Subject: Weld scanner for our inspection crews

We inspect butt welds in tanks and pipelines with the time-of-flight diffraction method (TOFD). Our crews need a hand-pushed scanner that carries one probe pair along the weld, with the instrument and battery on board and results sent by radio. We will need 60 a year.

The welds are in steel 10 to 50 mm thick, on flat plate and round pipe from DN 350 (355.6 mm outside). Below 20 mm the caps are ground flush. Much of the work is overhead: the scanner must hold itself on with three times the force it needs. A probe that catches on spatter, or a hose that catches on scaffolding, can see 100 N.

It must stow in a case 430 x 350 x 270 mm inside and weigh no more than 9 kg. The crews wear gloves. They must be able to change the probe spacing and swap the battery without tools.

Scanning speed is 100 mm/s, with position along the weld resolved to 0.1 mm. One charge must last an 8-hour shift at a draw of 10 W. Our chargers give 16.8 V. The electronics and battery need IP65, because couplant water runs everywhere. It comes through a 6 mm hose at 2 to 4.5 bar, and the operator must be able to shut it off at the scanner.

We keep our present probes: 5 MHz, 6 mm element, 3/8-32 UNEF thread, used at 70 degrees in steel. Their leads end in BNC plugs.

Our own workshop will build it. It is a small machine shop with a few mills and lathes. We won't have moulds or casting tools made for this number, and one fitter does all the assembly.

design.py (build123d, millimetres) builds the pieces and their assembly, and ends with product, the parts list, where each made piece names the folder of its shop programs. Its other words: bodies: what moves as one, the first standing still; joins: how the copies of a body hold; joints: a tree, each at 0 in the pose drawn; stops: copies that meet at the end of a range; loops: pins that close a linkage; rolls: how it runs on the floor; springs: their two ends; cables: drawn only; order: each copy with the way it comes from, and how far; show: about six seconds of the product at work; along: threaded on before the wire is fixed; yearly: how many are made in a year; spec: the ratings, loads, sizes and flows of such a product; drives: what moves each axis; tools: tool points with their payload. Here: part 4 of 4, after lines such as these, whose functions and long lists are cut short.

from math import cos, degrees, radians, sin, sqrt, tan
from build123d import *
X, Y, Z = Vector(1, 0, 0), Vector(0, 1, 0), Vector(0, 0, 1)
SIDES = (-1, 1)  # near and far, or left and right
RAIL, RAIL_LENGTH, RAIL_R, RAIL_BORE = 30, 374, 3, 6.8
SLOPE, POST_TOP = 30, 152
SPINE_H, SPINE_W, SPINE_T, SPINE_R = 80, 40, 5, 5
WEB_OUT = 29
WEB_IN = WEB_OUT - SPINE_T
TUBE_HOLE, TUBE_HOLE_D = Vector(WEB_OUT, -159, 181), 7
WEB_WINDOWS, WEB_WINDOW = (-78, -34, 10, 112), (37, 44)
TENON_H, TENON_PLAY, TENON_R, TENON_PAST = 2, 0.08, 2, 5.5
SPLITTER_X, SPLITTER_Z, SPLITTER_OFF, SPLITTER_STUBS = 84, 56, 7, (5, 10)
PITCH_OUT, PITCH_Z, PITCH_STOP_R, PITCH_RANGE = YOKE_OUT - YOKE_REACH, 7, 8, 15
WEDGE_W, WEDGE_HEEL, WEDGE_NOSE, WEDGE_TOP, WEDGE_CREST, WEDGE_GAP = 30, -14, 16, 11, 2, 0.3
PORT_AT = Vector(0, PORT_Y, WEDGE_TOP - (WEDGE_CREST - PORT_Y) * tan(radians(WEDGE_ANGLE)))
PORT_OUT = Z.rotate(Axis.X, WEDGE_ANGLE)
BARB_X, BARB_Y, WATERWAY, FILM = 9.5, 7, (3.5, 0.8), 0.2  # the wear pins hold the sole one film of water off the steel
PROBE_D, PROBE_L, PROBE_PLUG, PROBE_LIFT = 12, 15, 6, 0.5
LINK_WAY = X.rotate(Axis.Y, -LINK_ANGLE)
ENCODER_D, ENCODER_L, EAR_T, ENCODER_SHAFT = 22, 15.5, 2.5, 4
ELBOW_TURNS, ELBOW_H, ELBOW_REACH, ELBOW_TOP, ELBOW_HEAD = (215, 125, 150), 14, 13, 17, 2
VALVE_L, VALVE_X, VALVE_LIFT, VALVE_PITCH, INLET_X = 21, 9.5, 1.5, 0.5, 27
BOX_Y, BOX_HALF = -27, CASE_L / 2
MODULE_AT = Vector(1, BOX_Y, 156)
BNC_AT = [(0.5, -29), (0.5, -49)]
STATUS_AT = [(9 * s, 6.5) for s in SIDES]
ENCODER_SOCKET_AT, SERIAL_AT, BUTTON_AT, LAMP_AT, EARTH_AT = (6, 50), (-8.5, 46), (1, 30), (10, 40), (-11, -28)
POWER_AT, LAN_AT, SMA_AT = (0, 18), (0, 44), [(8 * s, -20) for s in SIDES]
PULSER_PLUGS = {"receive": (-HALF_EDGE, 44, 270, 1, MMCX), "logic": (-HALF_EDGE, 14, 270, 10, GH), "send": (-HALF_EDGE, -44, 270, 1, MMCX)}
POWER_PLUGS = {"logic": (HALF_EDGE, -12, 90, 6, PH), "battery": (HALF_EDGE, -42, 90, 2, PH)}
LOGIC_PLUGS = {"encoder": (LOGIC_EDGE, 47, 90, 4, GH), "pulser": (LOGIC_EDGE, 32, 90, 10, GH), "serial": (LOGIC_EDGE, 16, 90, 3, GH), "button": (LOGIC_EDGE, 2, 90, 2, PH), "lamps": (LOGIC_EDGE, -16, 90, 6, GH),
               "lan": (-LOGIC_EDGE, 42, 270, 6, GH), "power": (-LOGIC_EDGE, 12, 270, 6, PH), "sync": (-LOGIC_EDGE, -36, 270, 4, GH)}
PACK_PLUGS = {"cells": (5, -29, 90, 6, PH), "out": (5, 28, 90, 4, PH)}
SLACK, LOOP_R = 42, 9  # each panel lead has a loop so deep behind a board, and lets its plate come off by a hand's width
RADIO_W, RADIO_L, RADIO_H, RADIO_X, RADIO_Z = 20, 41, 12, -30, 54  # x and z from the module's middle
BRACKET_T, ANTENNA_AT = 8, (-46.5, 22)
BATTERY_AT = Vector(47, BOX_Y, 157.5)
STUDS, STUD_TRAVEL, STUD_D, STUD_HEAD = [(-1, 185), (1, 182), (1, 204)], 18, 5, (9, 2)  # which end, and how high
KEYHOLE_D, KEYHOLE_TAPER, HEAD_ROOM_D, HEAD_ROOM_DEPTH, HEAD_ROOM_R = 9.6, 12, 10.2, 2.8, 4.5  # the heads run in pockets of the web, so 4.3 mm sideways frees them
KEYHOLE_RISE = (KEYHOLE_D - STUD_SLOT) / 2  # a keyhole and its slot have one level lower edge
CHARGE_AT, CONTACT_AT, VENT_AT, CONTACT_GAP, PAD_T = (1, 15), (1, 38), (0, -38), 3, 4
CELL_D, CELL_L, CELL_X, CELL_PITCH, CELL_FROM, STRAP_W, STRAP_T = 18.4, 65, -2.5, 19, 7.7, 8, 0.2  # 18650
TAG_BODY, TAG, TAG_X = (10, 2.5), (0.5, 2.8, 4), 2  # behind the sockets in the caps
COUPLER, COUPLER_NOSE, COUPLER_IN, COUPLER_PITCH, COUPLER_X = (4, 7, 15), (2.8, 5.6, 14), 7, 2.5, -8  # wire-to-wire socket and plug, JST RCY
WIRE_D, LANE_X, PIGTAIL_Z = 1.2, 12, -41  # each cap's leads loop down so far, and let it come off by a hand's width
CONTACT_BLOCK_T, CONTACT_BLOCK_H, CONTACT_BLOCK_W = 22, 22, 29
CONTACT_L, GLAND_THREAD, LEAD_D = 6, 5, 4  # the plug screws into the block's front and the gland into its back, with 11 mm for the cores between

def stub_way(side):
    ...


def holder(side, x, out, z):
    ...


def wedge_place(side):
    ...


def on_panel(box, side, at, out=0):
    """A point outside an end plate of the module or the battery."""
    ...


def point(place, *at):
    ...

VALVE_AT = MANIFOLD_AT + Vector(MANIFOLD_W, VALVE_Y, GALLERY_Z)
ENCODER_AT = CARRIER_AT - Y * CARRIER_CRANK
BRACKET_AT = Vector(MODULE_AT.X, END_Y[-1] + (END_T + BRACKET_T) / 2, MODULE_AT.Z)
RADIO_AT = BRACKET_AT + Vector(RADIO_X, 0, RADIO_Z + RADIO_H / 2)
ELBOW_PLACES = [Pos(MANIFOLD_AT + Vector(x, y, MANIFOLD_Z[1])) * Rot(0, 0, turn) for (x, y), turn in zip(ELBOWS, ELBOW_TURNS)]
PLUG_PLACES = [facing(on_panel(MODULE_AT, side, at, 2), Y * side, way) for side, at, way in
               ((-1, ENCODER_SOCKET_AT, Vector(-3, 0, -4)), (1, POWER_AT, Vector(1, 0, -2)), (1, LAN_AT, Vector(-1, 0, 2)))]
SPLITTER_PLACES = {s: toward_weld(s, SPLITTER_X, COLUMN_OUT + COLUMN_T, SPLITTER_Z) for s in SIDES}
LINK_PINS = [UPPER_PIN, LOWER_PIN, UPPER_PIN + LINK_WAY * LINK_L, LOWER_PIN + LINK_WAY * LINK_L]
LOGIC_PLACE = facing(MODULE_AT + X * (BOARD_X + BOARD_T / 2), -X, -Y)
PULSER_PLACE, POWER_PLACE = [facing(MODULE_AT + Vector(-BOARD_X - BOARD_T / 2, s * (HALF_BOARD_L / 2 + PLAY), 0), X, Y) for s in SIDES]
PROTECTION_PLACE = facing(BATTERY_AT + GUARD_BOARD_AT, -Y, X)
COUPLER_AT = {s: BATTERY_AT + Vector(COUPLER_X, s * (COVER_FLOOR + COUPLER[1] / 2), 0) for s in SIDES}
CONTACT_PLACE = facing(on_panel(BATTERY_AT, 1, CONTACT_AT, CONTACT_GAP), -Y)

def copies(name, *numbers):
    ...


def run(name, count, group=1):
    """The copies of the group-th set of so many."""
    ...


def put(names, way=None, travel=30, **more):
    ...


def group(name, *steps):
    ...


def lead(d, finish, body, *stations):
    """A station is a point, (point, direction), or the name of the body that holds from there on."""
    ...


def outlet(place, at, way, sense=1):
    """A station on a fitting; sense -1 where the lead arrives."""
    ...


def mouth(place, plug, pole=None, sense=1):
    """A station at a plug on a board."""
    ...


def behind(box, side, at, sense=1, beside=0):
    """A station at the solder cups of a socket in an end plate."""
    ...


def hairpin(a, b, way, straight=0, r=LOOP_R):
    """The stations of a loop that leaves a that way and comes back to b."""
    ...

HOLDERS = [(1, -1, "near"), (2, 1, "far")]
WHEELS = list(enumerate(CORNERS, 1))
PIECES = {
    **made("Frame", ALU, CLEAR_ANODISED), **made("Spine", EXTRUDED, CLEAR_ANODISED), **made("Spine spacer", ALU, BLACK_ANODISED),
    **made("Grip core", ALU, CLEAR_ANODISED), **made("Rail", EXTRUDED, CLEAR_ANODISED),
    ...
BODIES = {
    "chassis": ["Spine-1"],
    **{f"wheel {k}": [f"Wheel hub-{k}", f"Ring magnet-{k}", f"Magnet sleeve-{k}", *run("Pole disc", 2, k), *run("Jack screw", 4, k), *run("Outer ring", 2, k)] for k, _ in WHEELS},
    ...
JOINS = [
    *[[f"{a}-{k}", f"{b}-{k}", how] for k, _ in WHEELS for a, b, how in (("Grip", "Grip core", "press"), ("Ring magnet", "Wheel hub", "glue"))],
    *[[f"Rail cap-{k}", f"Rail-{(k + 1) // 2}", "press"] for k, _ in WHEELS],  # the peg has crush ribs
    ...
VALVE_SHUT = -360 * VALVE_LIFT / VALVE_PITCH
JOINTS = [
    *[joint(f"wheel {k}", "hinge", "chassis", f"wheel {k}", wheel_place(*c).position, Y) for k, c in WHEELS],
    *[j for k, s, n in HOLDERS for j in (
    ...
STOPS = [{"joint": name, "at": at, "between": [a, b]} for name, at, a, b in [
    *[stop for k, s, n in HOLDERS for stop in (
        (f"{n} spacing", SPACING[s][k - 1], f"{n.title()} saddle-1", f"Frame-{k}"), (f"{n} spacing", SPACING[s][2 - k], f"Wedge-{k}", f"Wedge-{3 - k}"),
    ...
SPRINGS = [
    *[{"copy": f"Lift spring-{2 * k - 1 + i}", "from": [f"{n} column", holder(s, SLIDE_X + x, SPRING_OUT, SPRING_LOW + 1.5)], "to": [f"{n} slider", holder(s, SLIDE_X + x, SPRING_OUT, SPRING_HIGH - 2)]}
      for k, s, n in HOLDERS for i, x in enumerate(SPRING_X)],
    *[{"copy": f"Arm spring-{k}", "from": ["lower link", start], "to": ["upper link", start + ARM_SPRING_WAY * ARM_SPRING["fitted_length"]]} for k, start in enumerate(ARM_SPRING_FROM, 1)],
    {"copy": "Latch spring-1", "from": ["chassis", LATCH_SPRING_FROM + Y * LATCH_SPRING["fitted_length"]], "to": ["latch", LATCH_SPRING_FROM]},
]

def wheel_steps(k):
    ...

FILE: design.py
def holder_steps(k, s, n):
    out, right = Y * s, X * -s
    return group(
        f"{n} holder", put(f"Column-{k}"), put(run("Column pin", 2, k), out, 12), put([f"Guide block-{k}", f"Guide rail-{k}"], -out), put(run("Block screw", 4, k), out, 15), put(f"{n.title()} splitter-1", out, 20),
        group(f"{n} slider", put(f"Slider-{k}"), put(f"Roll bush-{2 * k - 1}", -out, 12), put(f"Roll bush-{2 * k}", out, 12), put([*run("Slider pin", 2, k), f"Roll stop-{k}"], out, 15)),
        put(f"@{n} slider", -out, 40), put(run("Guide screw", 3, k), -out, 15), put(run("Lift spring", 2, k), out, 15),
        put(f"Roll screw-{k}", out, 40), put(f"Yoke-{k}", -out),
        group(f"{n} wedge", put(f"Wedge-{k}"), put(run("Wear pin", 4, k), -Z, 10), put(run("Barb", 2, k), Z, 15), put(f"Probe-{k}", Vector(0, -s * PORT_OUT.Y, PORT_OUT.Z), 15)),
        put(f"@{n} wedge", -out, 40), put(f"Pivot screw-{2 * k - 1}", -right, 20), put([f"Pivot screw-{2 * k}", f"Pitch stop-{k}"], right, 20))


def link_steps(k):
    return group(f"link {k}", put(f"Encoder link-{k}"), put([*copies("Link bush", 4 * k - 3, 4 * k - 1), f"Arm pin-{5 - 2 * k}"], -Y, 12),
                 put([*copies("Link bush", 4 * k - 2, 4 * k), f"Arm pin-{6 - 2 * k}"], Y, 12))


def rail_steps(k, nuts, *steps):
    wheels = (2 * k - 1, 2 * k)
    return group(f"rail {k}", put(f"Rail-{k}"), put([*copies("Foot nut", *wheels), *run("Fork nut", 4, k), *nuts], -Y, RAIL_LENGTH + 10), *steps,
                 *[step for w in wheels for step in (wheel_steps(w), put(f"@wheel mount {w}", -Z), put(run("Fork screw", 2, w), -Z, 50))])


def frame_steps(k):
    steps = []
    for core, sx in ((k, -1), (k + 2, 1)):
        up = Z.rotate(Axis.Y, sx * SLOPE)
        steps += [group(f"handle {core}", put(f"Grip core-{core}"), put(f"Grip-{core}", (X * -sx).rotate(Axis.Y, sx * SLOPE), 150)), put(f"@handle {core}", up), put(run("Core screw", 2, core), up)]
    return group(f"frame {k}", put(f"Frame-{k}"), *steps)


ORDER = [
    put("Spine-1"), put(["Latch pin-1", "Buffer-1", "Grommet-1"], X, 15),
    group("module", put("Module case-1"), put(["Logic board-1", "Power board-1"], Y, 180),
          group("pulser", put("Pulser board-1"), put("Receiver shield-1", X, 10)), put("@pulser", -Y, 95),
          group("front panel", put("Front plate-1"), put("Module gasket-1", Y, 10), put([*run("BNC socket", 2), *run("Status lamp", 2), "M8 socket-1", "Serial socket-1", "Power button-1", "Power lamp-1", "Earth screw-1"], -Y, 15)),
          put("@front panel", -Y), put(run("Module screw", 4), -Y),
          group("rear panel", put("Rear plate-1"), put("Module gasket-2", -Y, 10), put(["Power socket-1", "LAN socket-1", *run("Sync socket", 2)], Y, 15)), put("@rear panel", Y), put(run("Module screw", 4, 2), Y),
          put("Plug guard-1", -Z), put(run("Guard screw", 2), -Z),
          group("radio", put("Radio bracket-1"), put("Radio-1", -X), put("Radio screw-1", X), put("Antenna-1", -Z)), put("@radio", -X, 45), put(run("Bracket screw", 2), -Y)),
    put("@module", -X, 60), put(run("Web screw", 4), X),
    group("battery", put("Battery case-1"),
          # The pack is wired and covered on the bench, and its two leads end in shrouded sockets. Each cap's leads are soldered dead, and plugged in beside the case
          group("pack", put("Cell cradle-1"), put("Cell bank-1", -Y, 70), put("Cell bank-2", Y, 70), put("Protection board-1", X),
                *[step for k, s in enumerate(SIDES, 1) for step in (group(f"cover {k}", put(f"Cell cover-{k}"), put(f"Cell pad-{k}", -Y * s, 15)), put(f"@cover {k}", Y * s, 20))]),
          put("@pack", Y, 180),
          *[step for k, s in enumerate(SIDES, 1) for step in (group(f"coupler {k}", put(f"Pack socket-{k}"), put(f"Cap plug-{k}", -Z, 10)), put(f"@coupler {k}", Y * s, 15))],
          group("front cap", put("Front cap-1"), put("Battery gasket-1", Y, 10), put("Charge socket-1", -Y, 20), put("Battery stud-1", -X, 15)), put("@front cap", -Y), put(run("Battery screw", 4), -Y),
          group("rear cap", put("Rear cap-1"), put("Battery gasket-2", -Y, 10), put(["Battery socket-1", "Battery vent-1"], Y, 20), put(copies("Battery stud", 2, 3), -X, 15)),
          put("@rear cap", Y), put(run("Battery screw", 4, 2), Y)),
    put("@battery", -Y, path=[Y * -STUD_TRAVEL, Z * KEYHOLE_RISE, X * 60]),
    put("Latch-1", -Y, path=[Y * -1.5, X * -HEAD_ROOM_DEPTH, Z * -80, Y * -60]), put("Latch screw-1", -X, 45), put(run("Latch stop", 2), X, 15), put("Latch spring-1", -X, 40),
    # The contact block is screwed down while it is plugged into the battery, which lines it up
    group("contact", put("Contact block-1"), put("Battery plug-1", -Y, 20), put("Contact seal-1", -Y, 10), put("Cable gland-1", Y, 20)), put("@contact", Y, path=[Y * 10, X * 40]), put(run("Contact screw", 2), -X, 45),
    *[step for k, s in enumerate(SIDES, 1) for step in (frame_steps(k), put(f"@frame {k}", Y * s), put(f"Apex washer-{k}", Z), put(f"Apex screw-{k}", Z), put(f"Spine spacer-{k}", Y * s), put(f"Node screw-{k}", -Z))],
    rail_steps(1, ["Clamp nut-3", *run("Side nut", 2)],
               group("encoder arm", put("Encoder saddle-1"), put("Link stop-1", -Y, 12), put("Link stop-2", Y, 12), link_steps(1), put("@link 1", LINK_WAY, 20), link_steps(2), put("@link 2", LINK_WAY, 20),
                     put(run("Link pin", 2), -Y, 45), put(run("Link clip", 2), -X, 15), put("Arm spring-1", -Y, 12), put("Arm spring-2", Y, 12),
                     group("encoder", put("Encoder carrier-1"), put(["Encoder-1", "Encoder shaft-1"], -Y), put(run("Encoder screw", 2), -Y), put("Roller-1", Y, 20), put("Roller screw-1", Z), put("Tyre-1", Y, 20)),
                     put("@encoder", -Y), put(run("Link pin", 2, 2), -Y, 70), put(run("Link clip", 2, 2), X, 15)),
               put("@encoder arm", Z, 90), put("Clamp knob-3", Z),
               put("Manifold-1", X), put(["Manifold screw-1", "Gallery plug-1"], X, 35), put("Gallery plug-2", Y, 10), *[put([f"Elbow-{k}", f"Elbow screw-{k}"], Z, 25) for k in (1, 2)],
               put("Blanking plug-1", X.rotate(Axis.Z, ELBOW_TURNS[1]), 12), put(["Elbow-3", "Elbow screw-3"], Z, 25),
               put(["Valve body-1", "Valve spindle-1"], X), put("Hose inlet-1", X),  # the valve is screwed in with its knob pulled off
               put("Hose clamp-1", -X), put("Hose clamp screw-1", -X), put("Hose cap-1", Z), put(run("Hose cap screw", 2), Z)),
    put("@rail 1", -Z, 110),
    rail_steps(2, run("Clamp nut", 2),
               *[step for k, s, n in HOLDERS for step in (put(f"{n.title()} saddle-1", Z, 35), put([f"Clamp knob-{k}", f"Pointer-{k}"], Z), put(run("Pointer screw", 2, k), Z),
                                                          holder_steps(k, s, n), put(f"@{n} holder", Y * s, path=[Y * s * TENON_H, X * -60]), put(f"Height washer-{k}", Y * s), put(f"Height screw-{k}", Y * s))]),
    put("@rail 2", -Z, 110),
    *[put(f"Foot screw-{k}", Z, path=[Z * 13, Y * sy * 30]) for k, (sx, sy) in WHEELS], *[put(f"Rail cap-{k}", Y * sy, 15) for k, (sx, sy) in WHEELS],
    put([*run("BNC plug", 2), "M8 plug-1"], -Y, 12), put(["Power plug-1", "LAN plug-1"], Y, 12),
]

# Supply rails and signals. No axis is driven, so there is no motor, brake or stop button.
#   14.4 V, 0.7 A: two cell banks in series (4S2P, 98 Wh), protection board (2 A fuse, 30 milliohm shunt), battery socket, battery plug, power lead,
#     3-pole M8 socket, power board (1.5 A fuse), along the logic board to the power button and back. JST PH bears 2 A, and the cell leads are AWG 24
#   16.8 V, 1.5 A: charge socket, protection board, cells. Both caps are plugged to the pack behind its fuse; JST RCY bears 3 A
#   14.4 V switched, 0.2 A: power board (0.5 A resettable fuse), logic board, pulser board, which makes the 100 V of the pulse and the receiver's 10 V. JST GH bears 1 A
#   battery gauge: the logic board reads the switched supply, and blinks the power lamp under 13.2 V; the pack cuts off at 11.6 V, and the 10 V hold down to 10.9 V
#   5 V, 1.3 A: step-down converter on the power board (2 A fuse), logic board (3.3 V and 1.2 V there), lamps
#   near probe (sends): pulser board, upper BNC socket, coaxial lead; far probe (receives): coaxial lead, lower BNC socket, pulser board
#   echo (screened receiver, band filter, anti-alias filter), gain, band, fire and pulse voltage: 10-pole lead between the pulser and logic boards
#   encoder (A, B, 5 V behind a 0.1 A resettable fuse): encoder lead, 4-pole M8 socket, logic board
#   radio (Ethernet, 5 V behind a 0.5 A resettable fuse): LAN lead, 8-pole M8 socket, logic board
#   RS485: front socket to the logic board (TVS array at its plug); sync in, trigger out: rear sockets to the logic board
BLACK, RED, CLEAR_TUBE, GREY = "black rubber", "#b3201c plastic", "#e6e6df plastic", "grey plastic"
PLUG_EXIT, PROBE_EXIT = (14, 0, 13), tuple(PORT_AT + PORT_OUT * (PROBE_L + PROBE_PLUG))


def water_branch(side, name, k):
    stub = stub_way(side)
    start = Vector(0, -SPLITTER_OFF, SPLITTER_STUBS[k > 0]) + stub * 9
    return lead(2.5, RED, f"{name} column", outlet(SPLITTER_PLACES[side], start, stub), *[holder(side, *at) for at in BRANCHES[k]],
                f"{name} wedge", outlet(wedge_place(side), (-side * k * BARB_X, BARB_Y, WEDGE_TOP + 7), Z, -1))


def plug_to_plug(d, finish, a, b, pole=None):
    """Across a notch, from one board to the other and pole to pole."""
    start, end = mouth(*a, pole), mouth(*b, pole, -1)
    return lead(d, finish, "chassis", start, *hairpin(start[0], end[0], start[1], 1 + d * (pole or 0), 3.3 * d), end)


def panel_lead(d, finish, side, socket, plug, lane, back, pole=None, beside=0):
    """From a socket to its plug. The slack lies behind a board at x = lane, and comes out again at z = back."""
    end, inward = mouth(*plug, pole, -1), Y * -side
    there, here = [Vector(MODULE_AT.X + lane + beside, end[0].Y, MODULE_AT.Z + z) for z in (socket[1], back)]
    return lead(d, finish, "chassis", behind(MODULE_AT, side, socket, 1, beside), (there + inward * 4, inward), *hairpin(there, here, inward, SLACK - LOOP_R),
                (here, -inward), *hairpin(here, end[0], -inward), end)


def cell_tap(pole, side, far, z, *way):
    """From a cell strap, out between two cells, to a pole of the protection board's plug: pole 1 is the rear bank's minus, and pole 6 the front bank's plus."""
    tab = BATTERY_AT + Vector(CELL_X + STRAP_W / 2, side * (CELL_FROM + WIRE_D / 2 + (CELL_L - WIRE_D) * far), z * CELL_PITCH)
    return lead(WIRE_D, RED if pole == 6 else BLACK, "battery", (tab, X), (tab + X * (3.5 if far else 7.5), X), *[(BATTERY_AT + at, heading) for at, heading in way], mouth(PROTECTION_PLACE, PACK_PLUGS["cells"], pole, -1))


def pack_lead(side, finish, k):
    """From the protection board along the cells, through a cover's notch and round into the socket in its clip."""
    start, pole = mouth(PROTECTION_PLACE, PACK_PLUGS["out"], 2 + side + (k > 0)), COUPLER_AT[side] - Y * side * k * COUPLER_PITCH / 2
    y, up, bend = (pole - BATTERY_AT).Y, LANE_X - WIRE_D, 5 * WIRE_D
    turn = [Vector(x, y, CELL_PITCH) for x in (up, COUPLER_X)]
    return lead(WIRE_D, finish, "battery", start, (Vector(BATTERY_AT.X + LANE_X, BOX_Y + side * bend, start[0].Z), Y * side),
                *[(BATTERY_AT + at, way) for at, way in ((Vector(up, y - side * bend, k - 2), Y * side), (Vector(up, y, k - 2 + bend), Z), (turn[0], Z), *hairpin(*turn, Z, r=up), (turn[1], -Z))],
                (pole + Z * COUPLER[2] / 2, -Z))


def cap_lead(side, socket, finish, k):
    """From a solder tag of a cap's socket, round the service loop to its plug."""
    tag, pole = Vector(socket[0] + k * TAG_X, side * (BOX_HALF - TAG_BODY[1] - 1), socket[1] - TAG[1] / 2), COUPLER_AT[side] - Y * side * k * COUPLER_PITCH / 2
    turn = [Vector(x, (pole - BATTERY_AT).Y, PIGTAIL_Z + (6 - COUPLER_X) / 2) for x in (6, COUPLER_X)]
    return lead(WIRE_D, finish, "battery", *[(BATTERY_AT + at, way) for at, way in ((tag, -Z), (tag + Vector(0, side * 1.5, -9), -Z), (turn[0], -Z), *hairpin(*turn, -Z), (turn[1], Z))],
                (pole + Z * (COUPLER_IN - COUPLER[2] / 2 - COUPLER_NOSE[2]), Z))


BRANCHES = {-1: [(61.5, 39, 64), (56, 20, 62), (63, -18, 46)], 1: [(61, 41, 69), (55, 20, 69), (71, -18, 60)]}
POLES = [(RED, 1), (BLACK, -1)]
LOGIC, PULSER, POWER = [{name: (place, at) for name, at in plugs.items()} for place, plugs in ((LOGIC_PLACE, LOGIC_PLUGS), (PULSER_PLACE, PULSER_PLUGS), (POWER_PLACE, POWER_PLUGS))]
# The clear leads and the red ones of water_branch are water tubes. The supply hose belongs to the pump and is left out
CABLES = [
    lead(4, BLACK, "carrier", (ENCODER_AT + Vector(0, -10, ENCODER_D / 2), Z), (-86, -119, 56), "chassis", (-72, -95, 107), (-28, -137, 165), outlet(PLUG_PLACES[0], PLUG_EXIT, X, -1)),
    lead(2.8, BLACK, "chassis", (on_panel(MODULE_AT, -1, BNC_AT[0], 25), -Y), (14, -163, 132), (30, -160, 150), ((33, -151, 183), Z), ((48, -150, 200), X), ((61, -157, 188), -Z), (44, -154, 152), (38, -149, 110),
         (42, -130, 88), (52, -95, 81), "near wedge", outlet(wedge_place(-1), PROBE_EXIT, PORT_OUT, -1)),
    lead(2.8, BLACK, "chassis", (on_panel(MODULE_AT, -1, BNC_AT[1], 25), -Y), (14, -162, 114), (30, -163, 140), ((35, -164, 178), Z), ((50, -163, 194), X), ((65.5, -161, 179), -Z), (47, -158, 148), (34, -153, 110),
         (34, -132, 88), (36, -40, 86), "far wedge", outlet(wedge_place(1), PROBE_EXIT, PORT_OUT, -1)),
    lead(4, CLEAR_TUBE, "chassis", outlet(ELBOW_PLACES[0], (ELBOW_REACH, 0, ELBOW_H), X), (-131, -48, 99), (-88, -82, 139), (-34, -133, 177), (TUBE_HOLE - X * SPINE_T / 2, (1, 0, -0.05)), (64, -145, 153),
         "near column", outlet(SPLITTER_PLACES[-1], (0, -SPLITTER_OFF, 15), Z, -1)),
    lead(4, CLEAR_TUBE, "chassis", outlet(ELBOW_PLACES[2], (ELBOW_REACH, 0, ELBOW_H), X), (-131, 26, 119), (-108, 38, 168), (-62, 76, 199), ((WEB_IN, WEB_WINDOWS[-1] + 8, 189), (1, 0, -0.35)),
         "far column", outlet(SPLITTER_PLACES[1], (0, -SPLITTER_OFF, 15), Z, -1)),
    *[water_branch(s, n, k) for _, s, n in HOLDERS for k in SIDES],
    lead(4, BLACK, "chassis", outlet(PLUG_PLACES[2], PLUG_EXIT, X), (-21, 60, 227.5), (-21, 31, 202), (-21, -6, 184), (-34, -42, 204), (RADIO_AT + Vector(-RADIO_W / 2, RADIO_L / 2 + 6, 0), -Y)),
    lead(LEAD_D, BLACK, "chassis", outlet(PLUG_PLACES[1], PLUG_EXIT, X), ((WEB_OUT, 92, 149), (1, 0.8, 0)), ((47, 128, 174), Z),
         *[(on_panel(BATTERY_AT, 1, CONTACT_AT, CONTACT_GAP + CONTACT_BLOCK_T + out), -Y) for out in (12, -GLAND_THREAD)]),
    *[lead(1.4, finish, "chassis", *[(point(CONTACT_PLACE, x * k, 0, -z), -Y) for x, z in ((0.8, CONTACT_BLOCK_T - GLAND_THREAD), (2, CONTACT_L))]) for finish, k in POLES],
    lead(1.2, BLACK, "chassis", (RADIO_AT + Vector(-RADIO_W - 0.5, 14 - RADIO_L / 2, 0), Y), ((-51, -101, 200), -Z), (BRACKET_AT + Vector(ANTENNA_AT[0], 3.5, ANTENNA_AT[1] - 3.5), -Y)),

    panel_lead(1.8, BLACK, -1, BNC_AT[0], PULSER["send"], -10.5, -15), panel_lead(1.8, BLACK, -1, BNC_AT[1], PULSER["receive"], -13, 30),
    panel_lead(2, GREY, -1, ENCODER_SOCKET_AT, LOGIC["encoder"], 13.5, 35), panel_lead(1.6, GREY, -1, SERIAL_AT, LOGIC["serial"], -10, 22),
    *[panel_lead(1.4, RED, -1, BUTTON_AT, LOGIC["button"], 11, 14, pole, 0.8 * k) for pole, k in enumerate(SIDES, 1)],
    *[panel_lead(0.9, finish, -1, at, LOGIC["lamps"], lane, back, first + (k < 0), 0.6 * k)
      for at, lane, back, first in ((STATUS_AT[0], -10, -6, 1), (STATUS_AT[1], 10, -26, 3), (LAMP_AT, 13.5, -4, 5)) for finish, k in POLES],
    panel_lead(2.4, GREY, 1, LAN_AT, LOGIC["lan"], 11.5, 28),
    *[panel_lead(1.2, BLACK, 1, socket, LOGIC["sync"], 11 * k, -38 - 8 * k, 2 + k) for socket, k in zip(SMA_AT, SIDES)],
    *[panel_lead(1.4, finish, 1, POWER_AT, POWER["battery"], -12, -30, 1 + (k < 0), 0.8 * k) for finish, k in POLES],
    *[plug_to_plug(1.4, finish, POWER["logic"], LOGIC["power"], pole) for pole, finish in enumerate((RED, BLACK, RED, BLACK, RED, RED), 1)],
    plug_to_plug(2.4, GREY, PULSER["logic"], LOGIC["pulser"]),

    cell_tap(1, 1, 0, 1, ((13.7, 8.3, 13.5), -Z), ((13.7, 1, -26), -Z)), cell_tap(4, -1, 0, 1, ((13.7, -8.3, 13.5), -Z), ((13.7, -1, -20), -Z)),
    cell_tap(3, 1, 0, -1, ((13.5, 4.5, -24), (0, -1, -1.3))), cell_tap(6, -1, 0, -1, ((13.7, -4.2, -21.5), (0, 1, -0.6))),
    *[cell_tap(pole, s, 1, -1, ((LANE_X, s * 65, -CELL_PITCH), -Y * s), ((LANE_X, s * 6, z), -Y * s)) for pole, s, z in ((2, 1, -32), (5, -1, -26))],
    *[wire for side, socket in ((-1, CHARGE_AT), (1, CONTACT_AT)) for finish, k in POLES for wire in (pack_lead(side, finish, k), cap_lead(side, socket, finish, k))],
]

product = {
    "name": "TOFD weld inspection scanner",
    "yearly": 60,
    "pieces": PIECES,
    "bodies": BODIES,
    "joins": JOINS,
    "joints": JOINTS,
    "stops": STOPS,
    "loops": [{"between": ["lower link", "carrier"], "at": LINK_PINS[3], "axis": Y}],
    # Each wheel's magnet holds it to the steel with about 140 N, so it also runs upright and overhead
    "rolls": {"along": X, "wheels": [*[[f"wheel {k}", f"Pole disc-{2 * k - 1}"] for k, _ in WHEELS], ["roller", "Tyre-1"]]},
    "springs": SPRINGS,
    "cables": CABLES,
    "order": ORDER,
    "drives": [],  # it is pushed by hand
    "tools": [{"on": f"Wedge-{k}", "at": point(wedge_place(s), 0, 0, -PITCH_Z), "payload_kg": 0.05} for k, s, n in HOLDERS],
    "show": [
        {"move": {"near lift": 28, "far lift": 28, "encoder arm": 40}, "seconds": 0.8},
        {"move": {"near spacing": -50, "far spacing": 50, "near roll": 20, "far roll": 20, "near pitch": 10, "far pitch": -10}, "seconds": 1.2},
        {"move": {"near roll": 0, "far roll": 0, "near pitch": 0, "far pitch": 0}, "seconds": 0.5},
        {"move": {"near lift": 0, "far lift": 0, "encoder arm": 0}, "seconds": 0.7},
        {"move": {"roll": 250}, "seconds": 2.5, "steady": True},
        {"move": {"valve": VALVE_SHUT}, "seconds": 0.8},
    ],
    "spec": {"size": [310, 380, 240], "grams": 7500, "volts": 14.4, "watts": 10, "run_hours": 8, "ip": 65,
             "loads": [{"on": grip, "newtons": 280, "way": Z} for grip in ("Grip core-1", "Grip core-4")],  # two hands pull it off the steel
             "flows": [{"of": "water", "bar": 4.5, "in": VALVE_AT + Vector(VALVE_L + INLET_X, 0, 14), "out": point(ELBOW_PLACES[k], ELBOW_REACH - 2, 0, ELBOW_H),
                        "open": {"valve": 0}, "shut": {"valve": VALVE_SHUT}, "bore": 2} for k in (0, 2)]},
}
